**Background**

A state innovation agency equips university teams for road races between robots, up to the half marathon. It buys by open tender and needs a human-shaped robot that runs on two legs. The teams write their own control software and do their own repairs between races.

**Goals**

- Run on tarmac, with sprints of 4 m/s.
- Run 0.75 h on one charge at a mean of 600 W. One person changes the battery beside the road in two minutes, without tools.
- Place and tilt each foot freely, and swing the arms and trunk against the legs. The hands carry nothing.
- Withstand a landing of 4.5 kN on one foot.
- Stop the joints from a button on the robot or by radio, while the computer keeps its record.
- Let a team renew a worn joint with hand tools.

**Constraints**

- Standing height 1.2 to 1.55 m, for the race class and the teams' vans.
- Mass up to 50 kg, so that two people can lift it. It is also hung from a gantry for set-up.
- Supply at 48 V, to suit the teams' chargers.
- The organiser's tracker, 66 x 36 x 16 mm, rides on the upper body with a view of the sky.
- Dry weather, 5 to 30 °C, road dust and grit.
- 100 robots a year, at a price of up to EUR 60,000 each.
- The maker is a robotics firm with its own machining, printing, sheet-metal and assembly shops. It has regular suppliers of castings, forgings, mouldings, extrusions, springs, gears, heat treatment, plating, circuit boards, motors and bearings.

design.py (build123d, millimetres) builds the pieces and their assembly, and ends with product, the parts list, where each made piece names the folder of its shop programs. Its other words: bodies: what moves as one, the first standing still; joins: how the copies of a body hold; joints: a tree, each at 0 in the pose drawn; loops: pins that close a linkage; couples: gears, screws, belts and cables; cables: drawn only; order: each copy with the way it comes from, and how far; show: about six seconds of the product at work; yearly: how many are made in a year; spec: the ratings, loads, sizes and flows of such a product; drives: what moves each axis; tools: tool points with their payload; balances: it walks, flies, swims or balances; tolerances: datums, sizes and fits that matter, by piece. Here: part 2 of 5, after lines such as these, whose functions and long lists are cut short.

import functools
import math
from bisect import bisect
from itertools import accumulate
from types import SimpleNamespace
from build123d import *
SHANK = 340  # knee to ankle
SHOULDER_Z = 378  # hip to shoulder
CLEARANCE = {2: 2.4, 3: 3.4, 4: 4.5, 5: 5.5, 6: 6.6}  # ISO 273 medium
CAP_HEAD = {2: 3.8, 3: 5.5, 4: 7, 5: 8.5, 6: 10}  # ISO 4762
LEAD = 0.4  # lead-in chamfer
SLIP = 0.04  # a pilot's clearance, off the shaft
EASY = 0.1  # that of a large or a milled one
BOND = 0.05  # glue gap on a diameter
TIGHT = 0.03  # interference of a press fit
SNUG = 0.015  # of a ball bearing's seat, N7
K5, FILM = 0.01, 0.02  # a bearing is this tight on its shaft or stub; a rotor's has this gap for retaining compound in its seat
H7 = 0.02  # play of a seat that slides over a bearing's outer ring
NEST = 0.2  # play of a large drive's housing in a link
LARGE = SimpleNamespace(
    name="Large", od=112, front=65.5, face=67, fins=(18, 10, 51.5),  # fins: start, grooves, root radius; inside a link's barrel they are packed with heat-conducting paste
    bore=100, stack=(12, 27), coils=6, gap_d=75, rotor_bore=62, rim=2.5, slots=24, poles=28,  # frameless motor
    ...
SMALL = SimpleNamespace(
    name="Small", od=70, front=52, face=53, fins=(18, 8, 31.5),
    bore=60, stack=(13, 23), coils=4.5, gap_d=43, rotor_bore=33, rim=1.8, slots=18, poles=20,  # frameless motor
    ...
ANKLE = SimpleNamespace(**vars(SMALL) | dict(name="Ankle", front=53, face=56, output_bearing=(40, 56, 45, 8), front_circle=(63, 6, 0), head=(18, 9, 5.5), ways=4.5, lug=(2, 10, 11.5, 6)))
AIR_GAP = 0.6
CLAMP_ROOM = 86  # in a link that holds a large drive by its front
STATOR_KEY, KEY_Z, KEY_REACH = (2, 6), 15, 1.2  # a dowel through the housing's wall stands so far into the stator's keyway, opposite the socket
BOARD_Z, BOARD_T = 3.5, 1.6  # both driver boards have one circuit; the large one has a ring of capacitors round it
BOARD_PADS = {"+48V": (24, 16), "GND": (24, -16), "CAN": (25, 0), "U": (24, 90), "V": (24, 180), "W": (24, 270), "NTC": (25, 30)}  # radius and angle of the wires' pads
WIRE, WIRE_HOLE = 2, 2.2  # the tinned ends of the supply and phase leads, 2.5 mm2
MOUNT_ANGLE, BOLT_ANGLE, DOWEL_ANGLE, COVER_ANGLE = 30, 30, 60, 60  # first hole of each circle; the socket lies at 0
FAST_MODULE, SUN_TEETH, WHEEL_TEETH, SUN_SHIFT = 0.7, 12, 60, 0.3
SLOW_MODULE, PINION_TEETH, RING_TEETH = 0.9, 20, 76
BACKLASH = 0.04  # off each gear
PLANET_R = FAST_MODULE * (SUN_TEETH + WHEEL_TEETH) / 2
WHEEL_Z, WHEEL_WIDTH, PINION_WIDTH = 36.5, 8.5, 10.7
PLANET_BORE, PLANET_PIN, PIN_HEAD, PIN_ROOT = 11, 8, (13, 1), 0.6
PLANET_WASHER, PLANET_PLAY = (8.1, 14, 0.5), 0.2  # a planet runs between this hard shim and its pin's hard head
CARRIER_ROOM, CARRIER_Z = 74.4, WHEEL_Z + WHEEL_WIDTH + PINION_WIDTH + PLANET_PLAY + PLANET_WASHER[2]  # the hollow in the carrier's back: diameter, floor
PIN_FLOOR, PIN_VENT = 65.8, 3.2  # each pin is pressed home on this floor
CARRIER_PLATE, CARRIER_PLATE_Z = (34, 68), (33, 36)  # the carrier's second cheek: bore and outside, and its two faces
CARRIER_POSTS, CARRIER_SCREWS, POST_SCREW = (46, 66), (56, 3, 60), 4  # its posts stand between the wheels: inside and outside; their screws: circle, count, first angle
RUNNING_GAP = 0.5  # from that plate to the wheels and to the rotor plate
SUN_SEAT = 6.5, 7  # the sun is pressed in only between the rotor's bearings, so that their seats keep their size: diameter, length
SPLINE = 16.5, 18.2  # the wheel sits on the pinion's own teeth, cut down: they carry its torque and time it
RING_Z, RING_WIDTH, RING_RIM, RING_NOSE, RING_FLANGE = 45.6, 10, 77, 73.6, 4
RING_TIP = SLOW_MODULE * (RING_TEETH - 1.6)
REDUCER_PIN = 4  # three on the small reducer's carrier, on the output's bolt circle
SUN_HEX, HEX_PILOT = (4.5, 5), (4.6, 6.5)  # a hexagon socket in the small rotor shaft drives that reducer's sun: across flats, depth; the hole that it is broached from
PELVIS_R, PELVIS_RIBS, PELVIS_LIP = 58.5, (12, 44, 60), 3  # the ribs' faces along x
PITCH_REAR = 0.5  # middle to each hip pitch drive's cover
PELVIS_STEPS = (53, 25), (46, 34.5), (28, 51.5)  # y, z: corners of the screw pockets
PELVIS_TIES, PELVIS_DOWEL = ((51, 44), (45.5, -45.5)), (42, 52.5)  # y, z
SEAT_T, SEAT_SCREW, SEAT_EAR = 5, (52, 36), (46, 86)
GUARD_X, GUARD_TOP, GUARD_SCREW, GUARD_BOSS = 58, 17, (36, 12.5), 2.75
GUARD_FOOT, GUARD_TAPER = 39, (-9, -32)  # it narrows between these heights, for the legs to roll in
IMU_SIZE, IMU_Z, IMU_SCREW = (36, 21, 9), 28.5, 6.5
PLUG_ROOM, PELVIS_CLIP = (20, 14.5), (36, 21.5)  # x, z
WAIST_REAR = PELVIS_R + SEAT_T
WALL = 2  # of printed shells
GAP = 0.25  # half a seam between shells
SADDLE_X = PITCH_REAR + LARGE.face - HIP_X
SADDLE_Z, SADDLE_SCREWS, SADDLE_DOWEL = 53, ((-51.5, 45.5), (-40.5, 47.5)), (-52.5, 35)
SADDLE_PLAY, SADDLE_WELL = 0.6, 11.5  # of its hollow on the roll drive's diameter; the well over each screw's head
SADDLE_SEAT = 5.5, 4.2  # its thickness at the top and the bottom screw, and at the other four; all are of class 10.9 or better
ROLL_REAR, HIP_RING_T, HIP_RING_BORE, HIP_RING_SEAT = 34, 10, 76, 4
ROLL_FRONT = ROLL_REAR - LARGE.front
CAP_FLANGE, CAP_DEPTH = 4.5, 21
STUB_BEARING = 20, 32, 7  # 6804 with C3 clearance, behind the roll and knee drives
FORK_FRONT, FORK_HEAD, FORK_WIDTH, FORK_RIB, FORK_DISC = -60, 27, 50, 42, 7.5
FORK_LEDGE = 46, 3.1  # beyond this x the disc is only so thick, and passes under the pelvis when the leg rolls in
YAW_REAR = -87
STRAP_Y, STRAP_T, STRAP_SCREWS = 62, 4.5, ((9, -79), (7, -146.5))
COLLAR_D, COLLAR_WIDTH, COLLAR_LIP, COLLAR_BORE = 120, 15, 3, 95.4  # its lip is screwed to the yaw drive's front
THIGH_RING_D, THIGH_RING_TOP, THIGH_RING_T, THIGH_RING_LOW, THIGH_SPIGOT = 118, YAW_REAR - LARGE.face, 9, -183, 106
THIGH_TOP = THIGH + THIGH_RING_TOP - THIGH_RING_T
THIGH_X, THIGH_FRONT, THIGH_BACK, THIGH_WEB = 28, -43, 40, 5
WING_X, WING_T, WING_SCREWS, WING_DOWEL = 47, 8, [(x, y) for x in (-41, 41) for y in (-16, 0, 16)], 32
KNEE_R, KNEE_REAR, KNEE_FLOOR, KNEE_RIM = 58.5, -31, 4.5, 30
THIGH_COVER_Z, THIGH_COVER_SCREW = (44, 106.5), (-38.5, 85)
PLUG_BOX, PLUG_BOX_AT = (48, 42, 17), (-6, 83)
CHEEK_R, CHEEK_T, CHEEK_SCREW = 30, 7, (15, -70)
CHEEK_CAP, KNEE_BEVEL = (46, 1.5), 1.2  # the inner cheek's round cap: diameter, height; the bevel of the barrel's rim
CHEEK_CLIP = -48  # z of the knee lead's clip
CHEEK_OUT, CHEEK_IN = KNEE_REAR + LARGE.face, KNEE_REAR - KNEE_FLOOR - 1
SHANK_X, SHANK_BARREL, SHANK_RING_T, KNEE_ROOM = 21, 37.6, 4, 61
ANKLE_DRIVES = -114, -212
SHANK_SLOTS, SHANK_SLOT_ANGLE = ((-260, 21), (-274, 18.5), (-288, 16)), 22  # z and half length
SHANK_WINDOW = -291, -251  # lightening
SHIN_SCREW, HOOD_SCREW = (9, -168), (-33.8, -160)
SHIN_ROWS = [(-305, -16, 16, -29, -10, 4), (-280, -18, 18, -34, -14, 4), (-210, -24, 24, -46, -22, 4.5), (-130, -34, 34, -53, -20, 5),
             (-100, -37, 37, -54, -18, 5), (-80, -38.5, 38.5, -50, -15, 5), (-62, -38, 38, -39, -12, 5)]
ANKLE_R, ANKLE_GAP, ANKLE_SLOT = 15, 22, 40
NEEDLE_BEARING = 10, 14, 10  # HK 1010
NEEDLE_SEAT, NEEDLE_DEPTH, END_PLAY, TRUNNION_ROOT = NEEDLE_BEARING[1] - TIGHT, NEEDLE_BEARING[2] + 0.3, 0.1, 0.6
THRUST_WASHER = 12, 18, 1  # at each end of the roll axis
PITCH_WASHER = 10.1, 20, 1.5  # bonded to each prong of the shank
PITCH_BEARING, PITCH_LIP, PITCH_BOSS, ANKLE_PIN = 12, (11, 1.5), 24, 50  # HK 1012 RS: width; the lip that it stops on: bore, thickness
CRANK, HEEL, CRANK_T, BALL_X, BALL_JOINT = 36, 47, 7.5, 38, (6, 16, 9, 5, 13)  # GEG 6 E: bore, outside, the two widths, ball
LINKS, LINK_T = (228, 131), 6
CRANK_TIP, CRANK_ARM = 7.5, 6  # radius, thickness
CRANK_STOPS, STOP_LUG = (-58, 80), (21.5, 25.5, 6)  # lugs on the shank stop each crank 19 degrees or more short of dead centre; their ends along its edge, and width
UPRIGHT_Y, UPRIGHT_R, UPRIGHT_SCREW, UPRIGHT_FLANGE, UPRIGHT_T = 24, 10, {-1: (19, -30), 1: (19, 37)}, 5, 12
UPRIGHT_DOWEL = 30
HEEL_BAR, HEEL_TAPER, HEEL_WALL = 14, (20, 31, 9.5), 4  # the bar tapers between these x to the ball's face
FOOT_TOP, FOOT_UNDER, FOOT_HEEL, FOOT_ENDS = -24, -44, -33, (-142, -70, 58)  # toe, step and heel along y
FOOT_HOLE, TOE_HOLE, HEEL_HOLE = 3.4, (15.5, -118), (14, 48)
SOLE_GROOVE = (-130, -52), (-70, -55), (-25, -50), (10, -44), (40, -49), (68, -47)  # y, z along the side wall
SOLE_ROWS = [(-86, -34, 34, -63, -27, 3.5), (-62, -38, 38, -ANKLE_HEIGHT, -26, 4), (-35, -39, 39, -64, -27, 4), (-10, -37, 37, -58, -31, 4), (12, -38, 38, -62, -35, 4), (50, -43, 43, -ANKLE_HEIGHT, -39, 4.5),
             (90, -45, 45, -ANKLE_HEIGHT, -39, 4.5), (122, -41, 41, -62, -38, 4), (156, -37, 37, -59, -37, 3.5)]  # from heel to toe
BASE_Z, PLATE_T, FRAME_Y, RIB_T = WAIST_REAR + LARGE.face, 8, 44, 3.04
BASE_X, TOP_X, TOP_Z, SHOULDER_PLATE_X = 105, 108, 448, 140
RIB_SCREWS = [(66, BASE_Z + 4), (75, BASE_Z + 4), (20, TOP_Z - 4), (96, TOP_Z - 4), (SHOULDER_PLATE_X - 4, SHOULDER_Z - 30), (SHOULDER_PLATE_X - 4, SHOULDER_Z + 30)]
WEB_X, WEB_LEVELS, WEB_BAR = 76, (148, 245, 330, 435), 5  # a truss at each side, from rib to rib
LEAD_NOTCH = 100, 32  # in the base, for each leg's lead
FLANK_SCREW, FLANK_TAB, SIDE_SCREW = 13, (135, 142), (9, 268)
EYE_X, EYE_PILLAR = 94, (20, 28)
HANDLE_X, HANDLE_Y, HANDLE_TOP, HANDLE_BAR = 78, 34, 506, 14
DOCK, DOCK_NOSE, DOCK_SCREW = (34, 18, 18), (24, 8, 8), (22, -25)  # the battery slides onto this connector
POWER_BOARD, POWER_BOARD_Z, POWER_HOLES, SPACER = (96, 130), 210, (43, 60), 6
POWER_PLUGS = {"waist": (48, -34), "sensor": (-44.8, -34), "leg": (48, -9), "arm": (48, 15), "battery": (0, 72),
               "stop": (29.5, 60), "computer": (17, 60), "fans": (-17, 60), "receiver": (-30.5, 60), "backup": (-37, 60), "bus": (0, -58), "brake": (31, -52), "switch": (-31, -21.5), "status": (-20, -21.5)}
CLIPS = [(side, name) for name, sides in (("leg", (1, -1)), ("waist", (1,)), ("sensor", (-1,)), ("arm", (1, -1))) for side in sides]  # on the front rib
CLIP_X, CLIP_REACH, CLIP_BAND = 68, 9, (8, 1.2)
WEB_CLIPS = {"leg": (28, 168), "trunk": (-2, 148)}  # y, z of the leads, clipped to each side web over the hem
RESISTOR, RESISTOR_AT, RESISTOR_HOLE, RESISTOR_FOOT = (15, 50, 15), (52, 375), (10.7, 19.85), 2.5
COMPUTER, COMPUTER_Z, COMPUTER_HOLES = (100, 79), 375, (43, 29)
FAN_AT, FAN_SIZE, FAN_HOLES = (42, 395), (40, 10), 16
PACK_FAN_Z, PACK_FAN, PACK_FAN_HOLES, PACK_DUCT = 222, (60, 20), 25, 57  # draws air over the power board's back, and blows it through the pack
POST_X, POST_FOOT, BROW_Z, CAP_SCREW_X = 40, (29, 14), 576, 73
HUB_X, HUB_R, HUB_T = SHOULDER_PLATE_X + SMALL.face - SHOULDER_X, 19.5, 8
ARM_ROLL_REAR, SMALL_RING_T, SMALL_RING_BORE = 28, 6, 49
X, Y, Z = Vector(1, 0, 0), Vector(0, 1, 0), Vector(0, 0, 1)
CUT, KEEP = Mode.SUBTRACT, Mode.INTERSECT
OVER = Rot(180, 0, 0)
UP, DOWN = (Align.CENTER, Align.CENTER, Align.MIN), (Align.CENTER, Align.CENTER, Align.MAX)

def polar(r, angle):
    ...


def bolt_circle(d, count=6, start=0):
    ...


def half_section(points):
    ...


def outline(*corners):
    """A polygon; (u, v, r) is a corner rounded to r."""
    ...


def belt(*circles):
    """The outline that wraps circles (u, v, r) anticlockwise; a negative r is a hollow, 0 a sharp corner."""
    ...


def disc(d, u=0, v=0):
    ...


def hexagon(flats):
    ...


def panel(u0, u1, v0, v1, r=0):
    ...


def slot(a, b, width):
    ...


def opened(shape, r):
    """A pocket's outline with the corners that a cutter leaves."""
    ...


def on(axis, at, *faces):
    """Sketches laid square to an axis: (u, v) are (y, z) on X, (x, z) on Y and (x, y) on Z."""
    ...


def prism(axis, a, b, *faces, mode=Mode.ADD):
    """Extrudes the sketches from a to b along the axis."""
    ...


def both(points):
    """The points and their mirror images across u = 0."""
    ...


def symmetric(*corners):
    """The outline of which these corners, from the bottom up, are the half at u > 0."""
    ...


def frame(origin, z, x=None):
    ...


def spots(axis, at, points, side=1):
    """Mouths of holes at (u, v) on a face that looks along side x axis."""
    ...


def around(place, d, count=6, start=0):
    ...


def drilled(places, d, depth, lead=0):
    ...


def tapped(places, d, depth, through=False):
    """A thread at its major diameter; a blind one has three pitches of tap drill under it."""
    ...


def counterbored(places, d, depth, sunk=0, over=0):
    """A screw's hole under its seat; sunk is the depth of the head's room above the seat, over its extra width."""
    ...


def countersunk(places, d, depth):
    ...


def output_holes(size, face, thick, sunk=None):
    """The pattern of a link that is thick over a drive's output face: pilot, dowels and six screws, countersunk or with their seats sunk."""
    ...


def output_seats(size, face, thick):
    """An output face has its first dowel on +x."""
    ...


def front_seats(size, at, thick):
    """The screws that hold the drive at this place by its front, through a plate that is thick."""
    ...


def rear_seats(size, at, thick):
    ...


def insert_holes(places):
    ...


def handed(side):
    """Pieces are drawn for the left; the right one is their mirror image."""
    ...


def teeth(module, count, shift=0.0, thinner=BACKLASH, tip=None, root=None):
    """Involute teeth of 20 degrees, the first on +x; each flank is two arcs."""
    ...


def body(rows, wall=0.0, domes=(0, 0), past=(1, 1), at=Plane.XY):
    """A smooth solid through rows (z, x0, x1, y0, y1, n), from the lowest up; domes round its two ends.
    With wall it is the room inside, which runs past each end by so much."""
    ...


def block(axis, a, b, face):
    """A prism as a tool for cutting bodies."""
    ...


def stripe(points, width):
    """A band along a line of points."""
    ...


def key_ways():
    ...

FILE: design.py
def make_stator_stack(s):
    with BuildPart() as stack:
        extrude(on(Z, s.stack[0], disc(s.bore) - disc(s.gap_d)), s.stack[1] - s.stack[0], Z)
        with Locations((0, 0, s.stack[0])), PolarLocations(s.gap_d / 2, s.slots):
            Box(2.4, 1.2, s.stack[1] - s.stack[0], align=UP, mode=CUT)  # slot mouths
        prism(Z, *s.stack, panel(-s.bore, KEY_REACH + 0.3 - s.bore / 2, -(STATOR_KEY[0] + BOND) / 2, (STATOR_KEY[0] + BOND) / 2), mode=CUT)  # the keyway, to which the leads are formed
    return stack.part


def make_stator_windings(s):
    """Their three leads are formed to stand through the board."""
    inner, outer, level = s.gap_d / 2 + 1.3, s.bore / 2 - s.rim, s.stack[0] - s.coils + 2
    with BuildPart() as windings:
        for z, high in ((s.stack[0], -s.coils), (s.stack[1], s.coils)):
            revolve(half_section([(inner, z), (outer, z), (outer, z + high, s.coils * 0.3), (inner, z + high, s.coils * 0.3)]), Axis.Z)
        for r, angle in (BOARD_PADS[phase] for phase in "UVW"):
            with BuildLine(Plane.XZ.rotated((0, 0, angle))) as lead:
                if s is LARGE:
                    FilletPolyline((r, BOARD_Z), (r, level), (inner + 3, level), radius=2.5)
                else:
                    Line((r, BOARD_Z), (r, level))
            sweep(on(Z, BOARD_Z, disc(WIRE, *polar(r, angle))), lead.wire())
    return windings.part


def make_motor_rotor(s):
    r, long = s.gap_d / 2 - AIR_GAP, s.stack[1] - s.stack[0] + 4
    with BuildPart() as rotor:
        extrude(on(Z, s.stack[0] - 2, disc(2 * r) - disc(s.rotor_bore)), long, Z)
        with Locations((0, 0, s.stack[0] - 2)), PolarLocations(r, s.poles):
            Box(r - s.rotor_bore / 2, 0.5, long, align=UP, mode=CUT)  # between the magnets
    return rotor.part


def sun_profile():
    (shank, deep), z, tip = LARGE.sun_shank, LARGE.web[1] + 0.4, FAST_MODULE * (SUN_TEETH / 2 + 1 + SUN_SHIFT)
    r, pilot, ledge, top = (SUN_SEAT[0] + TIGHT) / 2, (shank - FILM) / 2, z - deep + SUN_SEAT[1], WHEEL_Z + WHEEL_WIDTH + 0.3
    return [(1.3, z - deep), (r, z - deep, 0.3), (r, ledge), (pilot, ledge), (pilot, z), (tip, z), (tip, top), (1.3, top)]


def make_sun_gear():
    with BuildPart() as sun:
        revolve(half_section(sun_profile()), Axis.Z)
        extrude(on(Z, 0, teeth(FAST_MODULE, SUN_TEETH, SUN_SHIFT, tip=FAST_MODULE * (SUN_TEETH / 2 + 1 + SUN_SHIFT) - 0.001)), LARGE.face, Z, mode=KEEP)
    return sun.part


def planet_wheel_profile():
    tip = FAST_MODULE * (WHEEL_TEETH / 2 + 1 - SUN_SHIFT)
    return [(SPLINE[0] / 2, 0), (tip, 0), (tip, WHEEL_WIDTH), (SPLINE[0] / 2, WHEEL_WIDTH, LEAD)]


def spline_gaps():
    return teeth(SLOW_MODULE, PINION_TEETH, thinner=-0.02, tip=(SPLINE[1] + BOND) / 2, root=SPLINE[0] / 2 - 0.05).rotate(Axis.Z, -180 / WHEEL_TEETH)


def make_planet_wheel():
    with BuildPart() as wheel:
        extrude(on(Z, 0, teeth(FAST_MODULE, WHEEL_TEETH, -SUN_SHIFT)), WHEEL_WIDTH, Z)
        drilled([Pos(0, 0, WHEEL_WIDTH)], SPLINE[0], WHEEL_WIDTH, LEAD)
        extrude(on(Z, 0, spline_gaps()), WHEEL_WIDTH, Z, mode=CUT)
        drilled(around(Pos(0, 0, WHEEL_WIDTH), 29.5, 8), 7, WHEEL_WIDTH)  # lightening
    return wheel.part


def planet_pinion_profile():
    r, low, tip = SPLINE[1] / 2, PIN_HEAD[1] + PLANET_PLAY - WHEEL_WIDTH, SLOW_MODULE * (PINION_TEETH / 2 + 1)
    return [(PLANET_BORE / 2, low, LEAD), (r, low, LEAD), (r, 0), (tip, 0), (tip, PINION_WIDTH), (PLANET_BORE / 2, PINION_WIDTH)]


def make_planet_pinion():
    with BuildPart() as pinion:
        revolve(half_section(planet_pinion_profile()), Axis.Z)
        prism(Z, -WHEEL_WIDTH, PINION_WIDTH, disc(30) - teeth(SLOW_MODULE, PINION_TEETH, tip=SLOW_MODULE * (PINION_TEETH / 2 + 1) - 0.005), mode=CUT)
    return pinion.part


def planet_pin_profile():
    long, tail = (z - WHEEL_Z - PIN_HEAD[1] for z in (PIN_FLOOR, CARRIER_PLATE_Z[0]))
    return [(0, tail), (PLANET_PIN / 2, tail, 0.3), (PLANET_PIN / 2, -PIN_HEAD[1], PIN_ROOT), (PIN_HEAD[0] / 2, -PIN_HEAD[1]), (PIN_HEAD[0] / 2, 0),
            (PLANET_PIN / 2, 0, PIN_ROOT), (PLANET_PIN / 2, long, 0.7), (0, long)]


def make_planet_pin():
    """Ground to h5, as the race of two K 8 x 11 x 8 needle cages in the pinion's G6 bore."""
    with BuildPart() as pin:
        revolve(half_section(planet_pin_profile()), Axis.Z)
    return pin.part


def carrier_plate_profile():
    (bore, outside), (low, high), posts = CARRIER_PLATE, CARRIER_PLATE_Z, CARRIER_POSTS[1] / 2
    return [(bore / 2, low, 0.3), (outside / 2, low, 0.3), (outside / 2, high), (posts, high), (posts, CARRIER_Z, LEAD), (bore / 2, CARRIER_Z)]


def make_carrier_plate():
    """Pressed on the planet pins' tails and screwed to the output flange by three posts, it holds the pins square to the teeth."""
    wheel = 2 * (max(p[0] for p in planet_wheel_profile()) + RUNNING_GAP)
    with BuildPart() as plate:
        revolve(half_section(carrier_plate_profile()), Axis.Z)
        prism(Z, CARRIER_PLATE_Z[1], CARRIER_Z, disc(CARRIER_POSTS[0]), *[disc(wheel, *p) for p in bolt_circle(2 * PLANET_R, 3)], mode=CUT)
        drilled(around(Pos(0, 0, CARRIER_PLATE_Z[1]), 2 * PLANET_R, 3), PLANET_PIN - TIGHT, CARRIER_PLATE_Z[1] - CARRIER_PLATE_Z[0], 0.3)
        countersunk(post_seats(Pos()), POST_SCREW, CARRIER_Z - CARRIER_PLATE_Z[0])
    return plate.part


def post_seats(at):
    return around(at * Pos(0, 0, CARRIER_PLATE_Z[0]) * OVER, *CARRIER_SCREWS)


def ring_gear_profile():
    z, top, r = LARGE.output_bearing[2], RING_Z + RING_WIDTH, (LARGE.output_bearing[1] - SLIP) / 2
    return [(RING_TIP / 2, RING_Z), (RING_RIM / 2, RING_Z), (RING_RIM / 2, z - RING_FLANGE), (r, z - RING_FLANGE), (r, z, LEAD), (RING_NOSE / 2, z), (RING_NOSE / 2, top), (RING_TIP / 2, top)]


def ring_gear_gaps():
    return teeth(SLOW_MODULE, RING_TEETH, thinner=-BACKLASH, tip=SLOW_MODULE * (RING_TEETH / 2 + 1.25), root=RING_TIP / 2 - 0.05)


def make_ring_gear():
    """Nitrided, and keyed to the housing; its flange lies between the housing's shoulder and the output bearing."""
    with BuildPart() as ring:
        revolve(half_section(ring_gear_profile()), Axis.Z)
        extrude(on(Z, RING_Z, ring_gear_gaps()), RING_WIDTH, Z, mode=CUT)
        prism(Z, LARGE.shoulder - 0.5, LARGE.face, disc(LARGE.output_bearing[1] - 6) - disc(RING_NOSE), mode=CUT)  # clears the carrier's shoulder
        prism(Z, RING_Z, LARGE.output_bearing[2], *key_ways(), mode=CUT)
    return ring.part


def make_reducer_case():
    r, low, top = (SMALL.gear_bore - BOND) / 2, SMALL.web[1] + 0.2, SMALL.output_bearing[2]
    with BuildPart() as case:
        revolve(half_section([(6, low), (r, low, 0.3), (r, top, 0.3), (r - 2.5, top), (r - 2.5, top - 1.5), (r - 4, top - 1.5), (r - 4, low + 1), (6, low + 1)]), Axis.Z)
    return case.part


def make_reducer_carrier():
    """Both stages of planets, without their teeth, and the three pins that drive the output flange."""
    low, top, orbit = SMALL.web[1] + 1.5, SMALL.shoulder, 13
    with BuildPart() as carrier:
        extrude(on(Z, low, *[disc(17.4, *p) for p in bolt_circle(2 * orbit, 3, 60)]), 3.5, Z)
        extrude(on(Z, low + 3.5, disc(36)), 1.5, Z)
        extrude(on(Z, low + 5, disc(8), *[disc(17.4, *p) for p in bolt_circle(2 * orbit, 3)]), 6, Z)
        extrude(on(Z, low + 11, disc(38)), top - low - 11, Z)
        for p in bolt_circle(SMALL.bolt_circle, 3):
            add(Pos(*p, top - 1) * Solid.make_cylinder(REDUCER_PIN / 2, 8))
    return carrier.part


def make_reducer_sun():
    (shank, deep), z = SMALL.sun_shank, SMALL.web[1] + 0.4
    with BuildPart() as sun:
        revolve(half_section([(0, z - deep), ((shank - BOND) / 2, z - deep, 0.3), ((shank - BOND) / 2, z), (4, z), (4, z + 4.2), (0, z + 4.2)]), Axis.Z)
        prism(Z, z - SUN_HEX[1] + LEAD, z, hexagon(SUN_HEX[0] - BOND))
    return sun.part


# ================================================================ pelvis
PITCH_DRIVE, WAIST_DRIVE = frame((PITCH_REAR, 0, 0), X, Y), frame((0, 0, WAIST_REAR), Z, Y)
PELVIS_X = PITCH_REAR + LARGE.front + PELVIS_LIP
TIE_SEATS = spots(X, PELVIS_RIBS[0], [(-y, z) for y, z in PELVIS_TIES])
GUARD_SEATS = [seat for side in (1, -1) for seat in spots(Y, side * (PELVIS_R + GUARD_BOSS), both([GUARD_SCREW]), side)]
SEAT_SCREWS = both([SEAT_SCREW, (SEAT_SCREW[0], -SEAT_SCREW[1])])


def pelvis_outline(r, low):
    return outline((-r, -r, low), (r, -r, low), (r, r, 3), (-r, r, 3))


def make_pelvis_half():
    """A cup for one hip pitch drive. Its ties are clearance holes in front and threads behind, so the same piece is both halves."""
    r, (middle, pocket, end), (y, z) = PELVIS_R, PELVIS_RIBS, PELVIS_DOWEL
    with BuildPart() as half:
        prism(X, 0, middle, pelvis_outline(r, 30))
        prism(X, middle, end, pelvis_outline(r, r))
        prism(X, end, PELVIS_X, disc(2 * r - 1))
        drilled([frame((0, 0, 0), -X)], LARGE.od + NEST, PELVIS_X - PELVIS_LIP, LEAD)
        prism(X, 0, PELVIS_X, disc(CLAMP_ROOM), mode=CUT)
        prism(X, 0, PLUG_ROOM[0], panel(-70, 70, -PLUG_ROOM[1], PLUG_ROOM[1]), mode=CUT)  # for the socket and the plug's lug
        for side in (1, -1):
            for inner, low in PELVIS_STEPS:
                prism(Y, side * inner, side * r, panel(middle, pocket, low, 2 * r, 5), mode=CUT)
            tapped(spots(Y, side * r, [GUARD_SCREW, (IMU_SCREW, IMU_Z), PELVIS_CLIP], side), 3, 12, through=True)
        countersunk(front_seats(LARGE, PITCH_DRIVE, PELVIS_LIP), LARGE.mount, PELVIS_LIP)
        drilled(TIE_SEATS, CLEARANCE[5], middle)
        tapped(spots(X, middle, PELVIS_TIES), 5, middle, through=True)
        drilled(spots(X, end, both(PELVIS_TIES[:1])), CAP_HEAD[5] + 1, end - pocket)  # the screw's and its key's way
        drilled(spots(X, 0, [(-y, z)], -1), 4, 6, 0.3)
        drilled(spots(X, 0, [(y, z)], -1), 4.1, 6, 0.3)
        tapped(spots(Z, r, SEAT_SCREWS[:2]), 5, 9)
    return half.part


def make_pelvis_guard():
    inner, outer = PELVIS_R + GAP, PELVIS_R + GAP + WALL
    with BuildPart() as guard:
        prism(X, -GUARD_X, GUARD_X, pelvis_outline(outer, 32))
        for a, b in ((WALL - GUARD_FOOT, GUARD_FOOT - WALL), (GUARD_FOOT, GUARD_X), (-GUARD_X, -GUARD_FOOT)):
            prism(X, a, b, pelvis_outline(inner, 30), mode=CUT)
        prism(X, -GUARD_X, GUARD_X, pelvis_outline(inner, inner), mode=CUT)
        prism(Y, -outer, outer, symmetric((GUARD_FOOT, -2 * outer), (GUARD_FOOT, GUARD_TAPER[1]), (GUARD_X, GUARD_TAPER[0], 20), (GUARD_X, GUARD_TOP, 7)), mode=KEEP)
        prism(Y, 0, outer, panel(-PLUG_ROOM[0], PLUG_ROOM[0], -PLUG_ROOM[1], 2 * GUARD_TOP, 3), mode=CUT)  # for the plugs
        with Locations(*GUARD_SEATS):
            Cylinder(4, GUARD_BOSS, align=DOWN)
        drilled(GUARD_SEATS, CLEARANCE[3], GUARD_BOSS)
    return guard.part


def make_waist_seat():
    """Carries the waist drive and ties the pelvis together; the two ears take a tether."""
    r, top, (x, z) = PELVIS_R, WAIST_REAR, SEAT_EAR
    with BuildPart() as seat:
        prism(Z, r, top, panel(-r - 1.5, r + 1.5, -r, r, 6))
        prism(Z, top, top + 2, disc(2 * r - 1) - disc(LARGE.od + NEST))
        prism(Y, -r, 6 - r, *[belt((u - 8, top, 0), (u + 8, top, 0), (u, z, 8)) for u in (x, -x)])
        drilled(spots(Y, -r, both([SEAT_EAR]), -1), CLEARANCE[6], 6, LEAD)
        prism(Z, r, top, disc(88), mode=CUT)
        countersunk(rear_seats(LARGE, WAIST_DRIVE, SEAT_T), LARGE.mount, SEAT_T)
        drilled(spots(Z, top, SEAT_SCREWS), CLEARANCE[5], SEAT_T)
    return seat.part


# ================================================================ hip
HIP_OUTPUT = frame((SADDLE_X, 0, 0), X, Y) * Rot(0, 0, DOWEL_ANGLE)
ROLL_DRIVE, ROLL_OUTPUT = frame((0, ROLL_REAR, 0), -Y, Z), frame((0, ROLL_REAR - LARGE.face, 0), -Y, X) * Rot(0, 0, DOWEL_ANGLE)
YAW_DRIVE, YAW_OUTPUT = frame((0, 0, YAW_REAR), -Z, (*polar(1, 150), 0)), frame((0, 0, THIGH_RING_TOP), -Z, Y)
SADDLE_SEATS = [seat * Pos(0, 0, SADDLE_SEAT[k % 3 > 0]) for k, seat in enumerate(output_seats(LARGE, HIP_OUTPUT, 0))]
SADDLE_HOLES = [(x, side * z) for x, z in SADDLE_SCREWS for side in (1, -1)]
SADDLE_DOWELS = [(SADDLE_DOWEL[0], side * SADDLE_DOWEL[1]) for side in (1, -1)]
FORK_THICK = ROLL_REAR - LARGE.face - FORK_FRONT
YAW_SEATS = [seat for seat in rear_seats(LARGE, YAW_DRIVE, FORK_DISC) if abs(seat.position.X) < FORK_LEDGE[0]]
LEDGE_SEATS = spots(Z, YAW_REAR + FORK_LEDGE[1], both([(LARGE.rear_circle / 2, 0)]))
COLLAR_Z = YAW_REAR - LARGE.front - COLLAR_LIP
COLLAR_SEATS = [frame((*polar(COLLAR_D / 2, a), COLLAR_Z + COLLAR_LIP + 2.1), (*polar(1, a), 0)) for a in range(150, 450, 60)]


def make_hip_saddle():
    """Sits on the pitch drive's output, and is hollowed to the roll drive. The leg bends it between the front screws and the top or bottom one, so no dowel stands there."""
    back, boss, deep = SADDLE_X + 2, 31, 8
    with BuildPart() as saddle:
        prism(X, back, -34, belt((ROLL_FRONT, SADDLE_Z, 0), (ROLL_FRONT, -SADDLE_Z, 0), (0, 8 - SADDLE_Z, 8), (0, 0, boss), (0, SADDLE_Z - 8, 8)))
        prism(X, SADDLE_X, back, disc(2 * -ROLL_FRONT - 1))
        prism(Y, ROLL_FRONT, boss, disc(LARGE.od + SADDLE_PLAY), mode=CUT)
        drilled([HIP_OUTPUT * OVER], LARGE.pilot, deep, LEAD)
        drilled(around(HIP_OUTPUT * OVER, LARGE.bolt_circle, LARGE.dowels), LARGE.dowel_hole, deep, 0.3)
        countersunk(SADDLE_SEATS, LARGE.bolt, deep)
        drilled([seat * Pos(0, 0, deep) for seat in SADDLE_SEATS], SADDLE_WELL, deep)
        tapped(spots(Y, ROLL_FRONT, SADDLE_HOLES, -1), 5, 10)
        drilled(spots(Y, ROLL_FRONT, SADDLE_DOWELS, -1), 4, 7, 0.3)
    return saddle.part

def make_hip_ring():
    """Holds the roll drive by its front."""
    face, r = ROLL_FRONT - HIP_RING_T, LARGE.od / 2 + 2.5
    with BuildPart() as ring:
        prism(Y, face, ROLL_FRONT, belt((0, 0, r), (SADDLE_X + 6, SADDLE_Z - 4, 4), (SADDLE_X + 6, 4 - SADDLE_Z, 4)) - disc(HIP_RING_BORE))
        prism(Y, ROLL_FRONT, ROLL_FRONT + 3.5, (disc(2 * r) - disc(LARGE.od + NEST)) & panel(-20, r + 1, -r - 1, r + 1))  # locates the housing
        prism(Y, ROLL_FRONT - 1.5, ROLL_FRONT, disc(CLAMP_ROOM), mode=CUT)
        countersunk(front_seats(LARGE, ROLL_DRIVE, HIP_RING_T), LARGE.mount, HIP_RING_T)
        counterbored(spots(Y, ROLL_FRONT - HIP_RING_SEAT, SADDLE_HOLES, -1), 5, HIP_RING_SEAT, HIP_RING_T - HIP_RING_SEAT)
        drilled(spots(Y, face, SADDLE_DOWELS, -1), 4.1, HIP_RING_T)
    return ring.part


def roll_cap_profile():
    r, stub, shoulder = (LARGE.od + NEST) / 2, (STUB_BEARING[0] + K5) / 2, STRAP_Y - 4 - ROLL_REAR
    return [(r, -2, 0.3), (r + 2, -2), (r + 2, CAP_FLANGE, LEAD), (48.5, CAP_FLANGE), (48.5, CAP_DEPTH, 7), (stub + 1.5, CAP_DEPTH), (stub + 1.5, shoulder), (stub, shoulder),
            (stub, shoulder + STUB_BEARING[2], LEAD), (6.5, shoulder + STUB_BEARING[2]), (6.5, CAP_DEPTH - 2.5), (46.5, CAP_DEPTH - 2.5, 5.5), (46.5, 0), (r, 0)]


def make_roll_cap():
    """Behind the roll drive; its stub carries the fork's second bearing."""
    with BuildPart() as cap:
        revolve(half_section(roll_cap_profile()), Axis.Z)
        drilled(around(Pos(0, 0, CAP_FLANGE), LARGE.rear_circle, 6, MOUNT_ANGLE), CLEARANCE[LARGE.mount], CAP_FLANGE)
    return cap.part


def make_hip_fork():
    """Hangs from the roll drive's output, and carries the yaw drive under its disc."""
    top, half, r, head = YAW_REAR + FORK_DISC, FORK_WIDTH / 2, LARGE.od / 2 + 2, FORK_FRONT + FORK_THICK
    plan = belt((half + 1, FORK_FRONT + 3, 3), (0, 0, r), (14, STRAP_Y - 3, 3), (-14, STRAP_Y - 3, 3), (0, 0, r), (-half - 1, FORK_FRONT + 3, 3))
    foot = (FORK_FRONT, 30), (FORK_FRONT, YAW_REAR), (-20, YAW_REAR), (-20, top)
    with BuildPart() as fork:
        prism(X, -45, 45, outline(*foot, (FORK_FRONT + 6, top, 3.5), (FORK_FRONT + 6, 30)))
        prism(X, -FORK_RIB / 2, FORK_RIB / 2, outline(*foot, (-45, top, 8.5), (-45, -33, 8.5), (head, -24), (head, 30)))
        prism(Y, FORK_FRONT, 0, belt((0, 0, FORK_HEAD), (-half - 15, top + 15, -15), (-50, top, 0), (-50, YAW_REAR, 0), (50, YAW_REAR, 0), (50, top, 0), (half + 15, top + 15, -15)), mode=KEEP)
        prism(Z, YAW_REAR, top + 20, panel(-70, 70, -70, 70) - plan, mode=CUT)
        prism(Z, YAW_REAR, top, plan)
        prism(X, -14, 14, outline((STRAP_Y, top), (STRAP_Y, top + 7.5), (50, top + 7.5), (43, top, 8.5), (39, top), (39, top - 1), (STRAP_Y, top - 1)))  # the strap's lug
        prism(Z, YAW_REAR, top, *[disc(d, *p) for d, p in ((32, (-25, 2)), (32, (25, 2)), (24, (0, 26)))], mode=CUT)  # lightening
        prism(Y, FORK_FRONT, FORK_FRONT + 3, slot((0, -33), (0, -58), 7), *[slot((s * 10, -67), (s * 17, -56), 6) for s in (1, -1)], mode=CUT)
        prism(Y, FORK_FRONT, FORK_FRONT + 5, slot((-17, -78), (17, -78), 7), mode=CUT)
        output_holes(LARGE, ROLL_OUTPUT, FORK_THICK, 6)
        prism(Z, YAW_REAR + FORK_LEDGE[1], top, *[panel(s * FORK_LEDGE[0], s * 2 * r, -r, r) for s in (1, -1)], mode=CUT)
        drilled(YAW_SEATS, CLEARANCE[LARGE.mount], FORK_DISC)
        countersunk(LEDGE_SEATS, LARGE.mount, FORK_LEDGE[1])
        tapped(spots(Y, STRAP_Y, both(STRAP_SCREWS[:1])), 4, 9)
    return fork.part


def make_hip_strap():
    """The fork's rear leg: a bearing on the roll cap, screwed to the fork and to the collar."""
    (_, outside, width), back, low = STUB_BEARING, STRAP_Y + STRAP_T, STRAP_SCREWS[1][1]
    with BuildPart() as strap:
        prism(Y, STRAP_Y, back, belt((0, 0, 20), (-10, low, 6), (10, low, 6)))
        prism(Y, STRAP_Y - 4, STRAP_Y, disc(39))
        drilled([frame((0, STRAP_Y - 4, 0), -Y)], outside - SNUG, width, LEAD)
        prism(Y, STRAP_Y - 4, back, disc(outside - 4), slot((0, -36), (0, -60), 18), slot((0, -97), (0, -128), 16), mode=CUT)
        countersunk(spots(Y, back, both(STRAP_SCREWS)), 4, STRAP_T)
    return strap.part


def make_yaw_collar():
    """Anchors the strap. Six screws hold it to the yaw drive's front; five set screws only centre it first, on the solid rim of the bearing cap."""
    top = COLLAR_Z + COLLAR_WIDTH
    with BuildPart() as collar:
        prism(Z, COLLAR_Z, top, belt((0, 0, COLLAR_D / 2), (12, STRAP_Y - 3, 3), (-12, STRAP_Y - 3, 3)) - disc(COLLAR_BORE))
        drilled([Pos(0, 0, top)], LARGE.od + NEST, COLLAR_WIDTH - COLLAR_LIP, LEAD)
        countersunk(front_seats(LARGE, YAW_DRIVE, COLLAR_LIP), LARGE.mount, COLLAR_LIP)
        tapped(COLLAR_SEATS, 4, 5, through=True)
        tapped(spots(Y, STRAP_Y, both(STRAP_SCREWS[1:])), 4, 8, through=True)
    return collar.part


# ================================================================ thigh
KNEE_DRIVE, KNEE_OUTPUT = frame((KNEE_REAR, 0, 0), X, Z), frame((CHEEK_OUT, 0, 0), X, Z)
PLUG_BOX_PLACE = frame((-THIGH_X, *PLUG_BOX_AT), -X, Y)
THIGH_COVER_SEATS = [seat for side in (1, -1) for seat in spots(X, side * (THIGH_X + 2.5), [THIGH_COVER_SCREW], side)]


def thigh_ring_profile():
    r, under = THIGH_RING_D / 2, THIGH_RING_TOP - THIGH_RING_T
    hub, ledge = COLLAR_BORE / 2 - 0.5, COLLAR_Z - 0.8  # clear of the collar's lip
    return [(0, THIGH_RING_TOP), (hub, THIGH_RING_TOP), (hub, ledge), (r, ledge, 0.8), (r, THIGH_RING_LOW, LEAD), (r - 2, THIGH_RING_LOW), (r - 2, under - 3), (THIGH_SPIGOT / 2, under - 3, LEAD), (THIGH_SPIGOT / 2, under), (0, under)]


def make_thigh_ring():
    """On the yaw drive's output; the thigh's spigot is screwed up into it."""
    under = THIGH_RING_TOP - THIGH_RING_T
    with BuildPart() as ring:
        revolve(half_section(thigh_ring_profile()), Axis.Z)
        prism(Z, THIGH_RING_LOW, THIGH_RING_LOW + 14, panel(-45, 45, 30, 65), mode=CUT)  # clears the calf and its crank when the knee is fully bent
        prism(Z, under, THIGH_RING_TOP, slot((-17, -38), (17, -38), 19), *[disc(22, x, 35) for x in (-19, 19)], mode=CUT)  # lightening
        output_holes(LARGE, YAW_OUTPUT, THIGH_RING_T)
        tapped(spots(Z, under, WING_SCREWS, -1), 5, THIGH_RING_T, through=True)
        drilled(spots(Z, under, [(0, WING_DOWEL)], -1), 5, THIGH_RING_T, 0.3)
    return ring.part


def make_thigh(side):
    """The knee drive slides into the barrel from outside, and is screwed to its floor."""
    r, floor, under, (stub, _, wide) = KNEE_R, KNEE_REAR - KNEE_FLOOR, THIGH_TOP - WING_T, STUB_BEARING
    pocket = opened(outline((THIGH_FRONT + 3.5, 30), (14.5, 30), (14.5, 74), (THIGH_BACK - 3.5, 109), (THIGH_BACK - 3.5, under), (THIGH_FRONT + 3.5, under)) - disc(2 * r + 0.5) - disc(9, *THIGH_COVER_SCREW), 5)
    with BuildPart() as thigh:
        prism(X, -THIGH_X, THIGH_X, belt((THIGH_BACK, under, 0), (THIGH_FRONT, under, 0), (THIGH_FRONT - 5, 42, -5), (2 - r, 35, 2), (0, 0, r), (33, 68, -15), (THIGH_BACK - 8, 110, 8)))
        prism(Z, under, THIGH_TOP, disc(THIGH_SPIGOT - EASY) & panel(-WING_X, WING_X, THIGH_FRONT, THIGH_BACK))
        prism(X, floor, -THIGH_X, disc(2 * r - 0.4))
        revolve(frame((0, 0, 0), X) * half_section([(0, THIGH_X), (r - 0.2, THIGH_X), (r - 0.2, KNEE_RIM, KNEE_BEVEL), (0, KNEE_RIM)]), Axis.X)
        prism(X, floor, floor + 2, disc(90) - disc(stub + 3), mode=CUT)
        prism(X, CHEEK_IN, floor, disc(stub + 3))
        revolve(frame((CHEEK_IN, 0, 0), -X) * half_section([(0, 0), ((stub + K5) / 2, 0), ((stub + K5) / 2, wide, LEAD), (0, wide)]), Axis.X)
        drilled([frame((KNEE_RIM, 0, 0), X)], LARGE.od + NEST, KNEE_RIM - KNEE_REAR)
        prism(X, CHEEK_IN - wide, KNEE_REAR, disc(13), mode=CUT)
        prism(X, KNEE_REAR, KNEE_RIM, panel(-14, 14, 40, 64, 8.5), mode=CUT)  # the socket's way in
        drilled(spots(Z, THIGH_TOP, [(KNEE_REAR + LARGE.lug[3], 0)]), 6.5, WING_T)  # the way of the plug screw's key
        for way in (1, -1):
            prism(X, way * THIGH_WEB / 2, way * THIGH_X, pocket, mode=CUT)
            tapped(spots(X, way * THIGH_X, [THIGH_COVER_SCREW], way), 3, 7)
        prism(Z, THIGH_TOP - 4, THIGH_TOP, panel(-24, 24, -36, 24, 8.5), mode=CUT)  # lightening
        countersunk(rear_seats(LARGE, KNEE_DRIVE, KNEE_FLOOR), LARGE.mount, KNEE_FLOOR)
        drilled(spots(Z, THIGH_TOP, WING_SCREWS), CLEARANCE[5], WING_T)
        drilled(spots(Z, THIGH_TOP, [(0, WING_DOWEL)]), 5.1, 5, 0.3)
        tapped(spots(X, -THIGH_WEB / 2, [PLUG_BOX_AT], -1), 3, THIGH_WEB, through=True)
        handed(side)
    return thigh.part


def make_thigh_cover():
    (low, high), x = THIGH_COVER_Z, THIGH_X + 2.5
    with BuildPart() as cover:
        prism(Z, low, high, opened(disc(THIGH_RING_D) & panel(-x, x, -70, -20), 3) & panel(-40, 40, -70, -33))
        prism(Z, low, high, panel(-THIGH_X, THIGH_X, THIGH_FRONT - GAP, 0), mode=CUT)
        prism(Z, low + WALL, high - WALL, disc(THIGH_RING_D - 2 * WALL) & panel(-THIGH_X, THIGH_X, -70, THIGH_FRONT), mode=CUT)
        prism(X, -x, x, disc(2 * KNEE_R + 1), mode=CUT)
        prism(Y, -70, THIGH_FRONT, panel(-21, 21, low - 5, low + 12, 2), mode=CUT)  # the air slot over the knee
        countersunk(THIGH_COVER_SEATS, 3, 2.5)
    return cover.part


def make_plug_box():
    """Covers the knee drive's plug on the inner side of the thigh."""
    (long, high, deep), web = PLUG_BOX, THIGH_X - THIGH_WEB / 2
    with BuildPart() as box:
        prism(Z, 0, deep, panel(-long / 2, long / 2, -high / 2, high / 2, 6))
        fillet(box.edges().group_by(Axis.Z)[-1], 3)
        prism(Z, 0, deep - WALL, panel(WALL - long / 2, long / 2 - WALL, WALL - high / 2, high / 2 - WALL, 4), mode=CUT)
        prism(Z, 0, deep, *[panel(-8.5, 20.5, s * high, s * 5, 4) for s in (1, -1)], mode=CUT)  # the leads' way out, on either leg
        prism(Z, -web, deep - 1, disc(10))
        counterbored([Pos(0, 0, 3 - web)], 3, 3, deep + web - 3)
    return box.part


# ================================================================ shank
ANKLE_DRIVE = [frame((way * (SHANK_X - ANKLE.front), 0, z), X * way, (0, *polar(1, -120 * way))) for way, z in zip((1, -1), ANKLE_DRIVES)]
CHEEK_HOLES = both([CHEEK_SCREW])
SHIN_SEATS = spots(Y, -30, both([SHIN_SCREW]))
HOOD_TOP = ANKLE.front - SHANK_X + 0.5


def shank_outline(more=0.0):
    barrels = [(0, z, SHANK_BARREL + more) for z in ANKLE_DRIVES]
    return belt((0, 0, CHEEK_R + more), *barrels, (0, -SHANK, ANKLE_R + more), *barrels[::-1])


def stop_lugs(z):
    """Each lies flat on the crank's edge at one end of its swing."""
    (near, far, wide), edge = STOP_LUG, math.degrees(math.acos((HUB_R - CRANK_TIP) / CRANK))
    return [slot(*[Vector(0, z) + polar(HUB_R + wide / 2, stop + way * edge) + polar(t, stop + way * (edge - 90)) for t in (near, far)], wide) for way, stop in zip((-1, 1), CRANK_STOPS)]


def make_shank(side):
    """The upper ankle drive goes in from the inner side and the lower one from the outer; the outer cheek is part of the frame."""
    (upper, lower), x, ring = ANKLE_DRIVES, SHANK_X, SHANK_X + SHANK_RING_T
    barrels = [disc(2 * SHANK_BARREL, 0, z) for z in ANKLE_DRIVES]
    core = shank_outline() - outline((-50, 40), (-50, -40), (15, -40), (39.5, upper), (50, upper), (50, 40)) - disc(2 * KNEE_ROOM)
    above = panel(-50, 50, -92, 40) - disc(94, 8, upper)  # clear of the upper crank
    with BuildPart() as shank:
        prism(X, -x, x, core)
        prism(X, x, ring, core & outline((-50, 0), (-50, upper - 38, 38), (50, upper - 38, 38), (50, 0)))
        prism(X, ring, CHEEK_OUT, core & above)
        prism(X, CHEEK_OUT, CHEEK_OUT + CHEEK_T, shank_outline() & above)
        prism(X, CHEEK_IN, -x, core & panel(-22, 22, -76, -50, 3))
        prism(X, -ring, -x, disc(2 * SHANK_BARREL - 1, 0, lower))
        for way, z, at in zip((1, -1), ANKLE_DRIVES, ANKLE_DRIVE):
            drilled(spots(X, -way * x, [(0, z)], -way), SMALL.od + 0.05, 2 * x, LEAD)
            prism(X, way * x, way * ring, disc(SMALL_RING_BORE, 0, z), mode=CUT)
            countersunk(front_seats(ANKLE, at, SHANK_RING_T), ANKLE.mount, SHANK_RING_T)
            prism(X, way * ring, way * (ring + CRANK_ARM), *stop_lugs(z))
            prism(X, way * x, way * ring, disc(PITCH_BOSS, 0, -SHANK))
        prism(X, -x, x - 2.5, opened(panel(-30, 34.5, lower + 15, upper - 15) - barrels, 5), mode=CUT)
        prism(X, 0, x, opened(panel(-30, -8, lower + 15, upper - 15) - barrels, 5), mode=CUT)  # the cable's way
        prism(X, -x, x, *[slot(Vector(0, z) - polar(half, SHANK_SLOT_ANGLE), Vector(0, z) + polar(half, SHANK_SLOT_ANGLE), 8) for z, half in SHANK_SLOTS], mode=CUT)
        prism(Y, -40, 40, *[panel(-ANKLE_GAP / 2, ANKLE_GAP / 2, low, high, 8.5) for low, high in ((-SHANK - 40, ANKLE_SLOT - SHANK), SHANK_WINDOW)], mode=CUT)
        for way in (1, -1):
            drilled(spots(X, way * ring, [(0, -SHANK)], way), NEEDLE_SEAT, ring - ANKLE_GAP / 2 - PITCH_LIP[1], LEAD)
        prism(X, -x, x, disc(PITCH_LIP[0], 0, -SHANK), mode=CUT)
        output_holes(LARGE, KNEE_OUTPUT, CHEEK_T)
        tapped(spots(X, CHEEK_IN, CHEEK_HOLES, -1), 5, 13)
        drilled(spots(X, CHEEK_IN, [(0, CHEEK_SCREW[1])], -1), 5, 7, 0.3)
        tapped(spots(X, x, [HOOD_SCREW]), 3, 7)
        drilled(SHIN_SEATS, CLEARANCE[3], 10)
        drilled(spots(Y, SHANK_BARREL, both([SHIN_SCREW])), 6.5, 10)  # the shin screws' and their key's way
        handed(side)
    return shank.part


def make_knee_cheek():
    """The shank's inner cheek, on a bearing behind the knee drive."""
    (_, outside, wide), (y, z) = STUB_BEARING, CHEEK_SCREW
    face = CHEEK_IN - wide - 1.5
    with BuildPart() as cheek:
        prism(X, face, CHEEK_IN, belt((0, 0, CHEEK_R), (-y, z, 8), (y, z, 8)))
        prism(X, CHEEK_IN - wide + 2, CHEEK_IN, panel(-19, 19, -57, -24, 8.5), mode=CUT)  # lightening
        drilled([frame((CHEEK_IN, 0, 0), X)], outside + H7, wide, LEAD)
        prism(X, face + 0.5, CHEEK_IN, disc(outside - 4), mode=CUT)
        revolve(frame((face, 0, 0), -X) * half_section([(0, 0), (CHEEK_CAP[0] / 2, 0), (CHEEK_CAP[0] / 2, CHEEK_CAP[1], 0.8), (0, CHEEK_CAP[1])]), Axis.X)
        countersunk(spots(X, face, CHEEK_HOLES, -1), 5, wide + 1.5)
        drilled(spots(X, face, [(0, z)], -1), 5.1, wide + 1.5)
        tapped(spots(X, face, [(0, CHEEK_CLIP)], -1), 3, wide, through=True)
    return cheek.part


def make_shin_cover():
    mouths = spots(Y, -SHANK_BARREL, both([SHIN_SCREW]))
    room = body(SHIN_ROWS, WALL, past=(-6, -6)).cut(*[block(Y, -60, 0, disc(8, *p)) for p in both([SHIN_SCREW])])
    with BuildPart() as cover:
        add(body(SHIN_ROWS).cut(room))
        prism(X, -45, 45, shank_outline(), mode=CUT)
        insert_holes(mouths)
    return cover.part


def make_plug_hood(side):
    """Covers the lower ankle drive's plug."""
    top, drive = HOOD_TOP, disc(SMALL.od + 1, 0, ANKLE_DRIVES[1])
    with BuildPart() as hood:
        prism(X, SHANK_X, top, outline((-37.5, -153, 3), (-37.5, -196), (-1, -180), (-1, -155, 6)) - drive)
        prism(X, SHANK_X, top - 1.3, outline((-36, -154.5), (-36, -200), (-2.5, -190), (-2.5, -156.5, 4.5)) - disc(7.5, *HOOD_SCREW), mode=CUT)
        countersunk(spots(X, top, [HOOD_SCREW]), 3, top - SHANK_X)
        handed(side)
    return hood.part


# ================================================================ ankle and foot
BALL_SEAT = BALL_X - BALL_JOINT[2] / 2
CROSS_X = ANKLE_GAP / 2 - PITCH_WASHER[2] - END_PLAY
CRANK_TOP = BALL_SEAT - SHANK_X - ANKLE.face + ANKLE.front


def make_ankle_crank():
    low = CRANK_T - CRANK_ARM
    with BuildPart() as crank:
        prism(Z, 0, low, disc(2 * HUB_R))
        prism(Z, low, CRANK_T, belt((0, 0, HUB_R), (CRANK, 0, CRANK_TIP)))
        prism(Z, CRANK_T, CRANK_TOP, disc(10, CRANK))
        output_holes(SMALL, Pos(), CRANK_T)
        tapped([Pos(CRANK, 0, CRANK_TOP)], 6, CRANK_TOP, through=True)
    return crank.part


def crank_angle(drive_z, link, pitch):
    """How far a crank stands above level when the foot is pitched."""
    heel = Vector(polar(HEEL, pitch)) - (0, SHANK + drive_z)
    return math.degrees(math.atan2(heel.Y, heel.X) + math.acos((CRANK ** 2 + heel.length ** 2 - link ** 2) / (2 * CRANK * heel.length)))


def make_ankle_link(long):
    """From a crank down to the heel bar."""
    eye, thick = BALL_JOINT[1], LINK_T
    with BuildPart() as link:
        prism(Z, 0, thick, belt((0, 0, eye / 2 + 3), (long - 26, -25, -20), (long, 0, eye / 2 + 3), (long - 26, 25, -20)))
        drilled([Pos(x, 0, thick) for x in (0, long)], eye - TIGHT, thick, 0.3)
    return link.part


def cross_profile():
    r, shoulder, end = NEEDLE_BEARING[0] / 2, UPRIGHT_Y - END_PLAY, UPRIGHT_Y + NEEDLE_BEARING[2]
    land, collar = (THRUST_WASHER[0] - EASY) / 2, shoulder - THRUST_WASHER[2]
    half = [(13, 10), (8.5, 10, LEAD), (8.5, collar), (land, collar), (land, shoulder - 0.2), (r, shoulder - 0.2, TRUNNION_ROOT), (r, end, 0.5), (0, end)]
    return [(p[0], -p[1], *p[2:]) for p in half[::-1]] + half


def make_needle_bearing(wide):
    """The cup's lips stand clear of the shaft."""
    bore, outside, _ = NEEDLE_BEARING
    r = (bore + BOND) / 2
    with BuildPart() as bearing:
        revolve(half_section([(r, 0, 0.8), (outside / 2, 0), (outside / 2, wide), (r, wide, 0.8)]), Axis.Z)
    return bearing.part


def make_ankle_cross(stock=0.0):
    """Its trunnions, along z, are the roll axis; the pitch pin is pressed through it, and its ground flats run on the shank's thrust washers."""
    x = CROSS_X + stock
    with BuildPart() as cross:
        revolve(half_section(cross_profile()), Axis.Z)
        prism(Z, -50, 50, panel(-x, x, -9, 9), mode=KEEP)
        for way in (1, -1):
            drilled(spots(X, way * x, [(0, 0)], way), NEEDLE_BEARING[0] - TIGHT, x, LEAD)
    return cross.part


def make_upright(way):
    """Carries a trunnion of the cross; the one behind (way = 1) carries the heel bar too, and has its screws between the two."""
    r, flange, (x, y), face, back = UPRIGHT_R, FOOT_TOP + UPRIGHT_FLANGE, UPRIGHT_SCREW[way], way * UPRIGHT_Y, way * (UPRIGHT_Y + UPRIGHT_T)
    foot, boss = [(x + 7, FOOT_TOP), (x + 7, flange, 1), (r, flange, 4)], HEEL_BAR / 2 + HEEL_WALL
    with BuildPart() as upright:
        prism(Y, face, back, symmetric(*foot, (r, r, r)))
        if way > 0:
            prism(Y, back, y + 6, symmetric(*foot, (r, boss, 4)))
            prism(Y, y + 6, HEEL + boss, symmetric((r, FOOT_TOP), (r, boss, 4)))
            drilled(spots(X, r, [(HEEL, 0)]), HEEL_BAR, 2 * r, LEAD)
        drilled([frame((0, face, 0), -Y * way)], NEEDLE_SEAT, NEEDLE_DEPTH, LEAD)
        drilled(spots(Z, flange, both([(x, y)])), CLEARANCE[5], UPRIGHT_FLANGE)
        drilled(spots(Z, FOOT_TOP, [(0, way * UPRIGHT_DOWEL)], -1), 5.1, 6, 0.3)
    return upright.part


def heel_bar_profile():
    r, (start, end, tip) = (HEEL_BAR + TIGHT) / 2, HEEL_TAPER
    half = [(r, UPRIGHT_R), (r - 0.15, UPRIGHT_R + 1), (r - 0.15, start), (tip / 2, end), (tip / 2, BALL_SEAT, 0.2), (0, BALL_SEAT)]
    return [(p[0], -p[1], *p[2:]) for p in half[::-1]] + half


def make_heel_bar():
    with BuildPart() as bar:
        revolve(half_section(heel_bar_profile()), Axis.Z)
        tapped([frame((0, 0, way * BALL_SEAT), Z * way) for way in (1, -1)], 6, 13)
    return bar.part


def foot_plan(more=0.0):
    toe, _, heel = FOOT_ENDS
    return belt((0, toe + 26, 26 + more), (22, -85, 14 + more), (17, heel - 10, 10 + more), (-17, heel - 10, 10 + more), (-22, -85, 14 + more))


def foot_underside():
    return [(FOOT_ENDS[0] - 5, FOOT_UNDER), (-35, FOOT_UNDER, 60), (28, FOOT_HEEL, 60), (FOOT_ENDS[2] + 5, FOOT_HEEL)]


def make_foot():
    (toe, step, heel), plate = FOOT_ENDS, FOOT_UNDER + 5.5
    with BuildPart() as foot:
        prism(X, -40, 40, outline(*foot_underside(), (heel + 5, FOOT_TOP), (step, FOOT_TOP), (step, plate), (toe - 5, plate)))
        prism(Z, FOOT_UNDER, FOOT_TOP, foot_plan(), mode=KEEP)
        prism(Z, plate - 3, plate, slot((0, step - 11), (0, toe + 12), 14), *[slot((s * 24, step - 11), (s * TOE_HOLE[0], TOE_HOLE[1]), 11) for s in (1, -1)], mode=CUT)
        for way in (1, -1):
            prism(X, way * 4, way * 40, panel(step + 4, -37, FOOT_UNDER + 3, FOOT_TOP - 3.5, 5), belt((-18, -33, 5.5), (2, -31, 3.5)), mode=CUT)
            tapped(spots(Z, FOOT_TOP, both([UPRIGHT_SCREW[way]])), 5, FOOT_TOP - FOOT_UNDER, through=True)
            drilled(spots(Z, FOOT_TOP, [(0, way * UPRIGHT_DOWEL)]), 5, 6, 0.3)
        drilled(spots(Z, FOOT_TOP, both([TOE_HOLE, HEEL_HOLE])), FOOT_HOLE, FOOT_TOP - FOOT_UNDER)
    return foot.part


def make_sole():
    """A running shoe's sole, with its footbed; the foot is bonded into it."""
    bed = block(X, -50, 50, outline(*foot_underside(), (FOOT_ENDS[2] + 5, 0), (FOOT_ENDS[0] - 5, 0))) & block(Z, -60, 0, foot_plan(0.5))
    shape = lambda less: body([(y, x0 + less, x1 - less, *rest) for y, x0, x1, *rest in SOLE_ROWS], domes=(14, 22), at=Plane.XZ)
    with BuildPart() as sole:
        add(shape(0))
        add(block(X, -50, 50, stripe(SOLE_GROOVE, 2.5)).cut(shape(1.5)), mode=CUT)
        add(bed, mode=CUT)
    return sole.part


# ================================================================ torso frame
WAIST_OUTPUT = frame((0, 0, BASE_Z), Z, X)
SHOULDER_DRIVE = frame((SHOULDER_PLATE_X, 0, SHOULDER_Z), X, -Z)
RIB_FACE, BASE_TOP = FRAME_Y + RIB_T, BASE_Z + PLATE_T
POWER_SPOTS = [(x, POWER_BOARD_Z + way * z) for x, z in both([POWER_HOLES]) for way in (1, -1)]
COMPUTER_SPOTS = [(x, COMPUTER_Z + way * z) for x, z in both([COMPUTER_HOLES]) for way in (1, -1)]
FAN_SPOTS = [(x + u, z + v) for x, z in both([FAN_AT]) for u in (-FAN_HOLES, FAN_HOLES) for v in (-FAN_HOLES, FAN_HOLES)]
PACK_FAN_SPOTS = [(x, PACK_FAN_Z + z) for x, z in both([(PACK_FAN_HOLES, PACK_FAN_HOLES), (PACK_FAN_HOLES, -PACK_FAN_HOLES)])]
CLIP_SPOTS = [(side * CLIP_X, POWER_BOARD_Z + POWER_PLUGS[name][1] + CLIP_REACH) for side, name in CLIPS]
RESISTOR_SPOTS = [(RESISTOR_AT[0] + way * RESISTOR_HOLE[0], RESISTOR_AT[1] + way * RESISTOR_HOLE[1]) for way in (1, -1)]
WEB_SCREWS, WEB_FACE = [(WEB_X, z) for z in WEB_LEVELS], WEB_X + PLATE_T / 2
POST_SPOTS = both([POST_FOOT, (POST_FOOT[0], -POST_FOOT[1])])


def rib_threads(points):
    for way in (1, -1):
        tapped(spots(Y, way * FRAME_Y, points, way), 4, 9)


def make_torso_base():
    with BuildPart() as base:
        prism(Z, BASE_Z, BASE_TOP, symmetric((82, -FRAME_Y, 4), (BASE_X, -22, 4), (BASE_X, 22, 4), (82, FRAME_Y, 4)))
        prism(Z, BASE_Z, BASE_TOP, *[outline((s * 36, -34, 8), (s * 54, -34, 8), (s * 90, -18, 8), (s * 90, 18, 8), (s * 54, 34, 8), (s * 36, 34, 8)) for s in (1, -1)], mode=CUT)
        prism(Z, BASE_Z, BASE_TOP, *[disc(20, x, y) for x, y in both([LEAD_NOTCH])], mode=CUT)
        output_holes(LARGE, WAIST_OUTPUT, PLATE_T)
        rib_threads(both(RIB_SCREWS[:2]))
        tapped(spots(Z, BASE_TOP, both([DOCK_SCREW])), 3, PLATE_T, through=True)
        for way in (1, -1):
            tapped(spots(X, way * BASE_X, both([(FLANK_SCREW, BASE_Z + PLATE_T / 2)]), way), 3, 7)
    return base.part

def make_torso_top():
    with BuildPart() as top:
        prism(Z, TOP_Z - PLATE_T, TOP_Z, panel(-TOP_X, TOP_X, -FRAME_Y, FRAME_Y, 4))
        prism(Z, TOP_Z - PLATE_T, TOP_Z, panel(-21, 21, -34, 34, 8.5), *[panel(x - 21, x + 21, -36, 25, 8.5) for x in (-60, 60)], mode=CUT)
        rib_threads(both(RIB_SCREWS[2:4]))
        tapped(spots(Z, TOP_Z, POST_SPOTS), 4, PLATE_T, through=True)
        tapped(spots(Z, TOP_Z, both([(HANDLE_X, HANDLE_Y)])), 5, PLATE_T, through=True)
        drilled(spots(Z, TOP_Z, both([(EYE_X, 0)])), CLEARANCE[6], PLATE_T)
    return top.part


def make_shoulder_plate():
    inner = SHOULDER_PLATE_X - PLATE_T
    with BuildPart() as plate:
        prism(X, inner, SHOULDER_PLATE_X, panel(-FRAME_Y, FRAME_Y, SHOULDER_Z - 38, SHOULDER_Z + 38, 3) - disc(54, 0, SHOULDER_Z))
        drilled(rear_seats(SMALL, SHOULDER_DRIVE, PLATE_T), CLEARANCE[SMALL.mount], PLATE_T)
        rib_threads(RIB_SCREWS[4:])
    return plate.part


def make_side_web():
    """Takes the torso's fore-and-aft shear from the top plate down to the base. Its clips' threads serve either face."""
    inner, y, clips = WEB_FACE - PLATE_T, FRAME_Y - WEB_BAR, [(u + CLIP_REACH, z) for u, z in WEB_CLIPS.values()]
    windows = []
    for k, (low, high) in enumerate(zip(WEB_LEVELS, WEB_LEVELS[1:])):
        bay = panel(-y, y, low + WEB_BAR, high - WEB_BAR) - slot((y * (-1) ** k, low + WEB_BAR), (-y * (-1) ** k, high - WEB_BAR), WEB_BAR) - disc(10, *clips[0])
        windows += [opened(face, 5) for face in bay.faces() if face.area > 500]
    with BuildPart() as web:
        prism(X, inner, WEB_FACE, panel(-FRAME_Y, FRAME_Y, BASE_TOP, TOP_Z - PLATE_T, 1))
        prism(X, inner, WEB_FACE, *windows, mode=CUT)
        rib_threads(WEB_SCREWS)
        tapped(spots(X, WEB_FACE, clips), 3, PLATE_T, through=True)
    return web.part
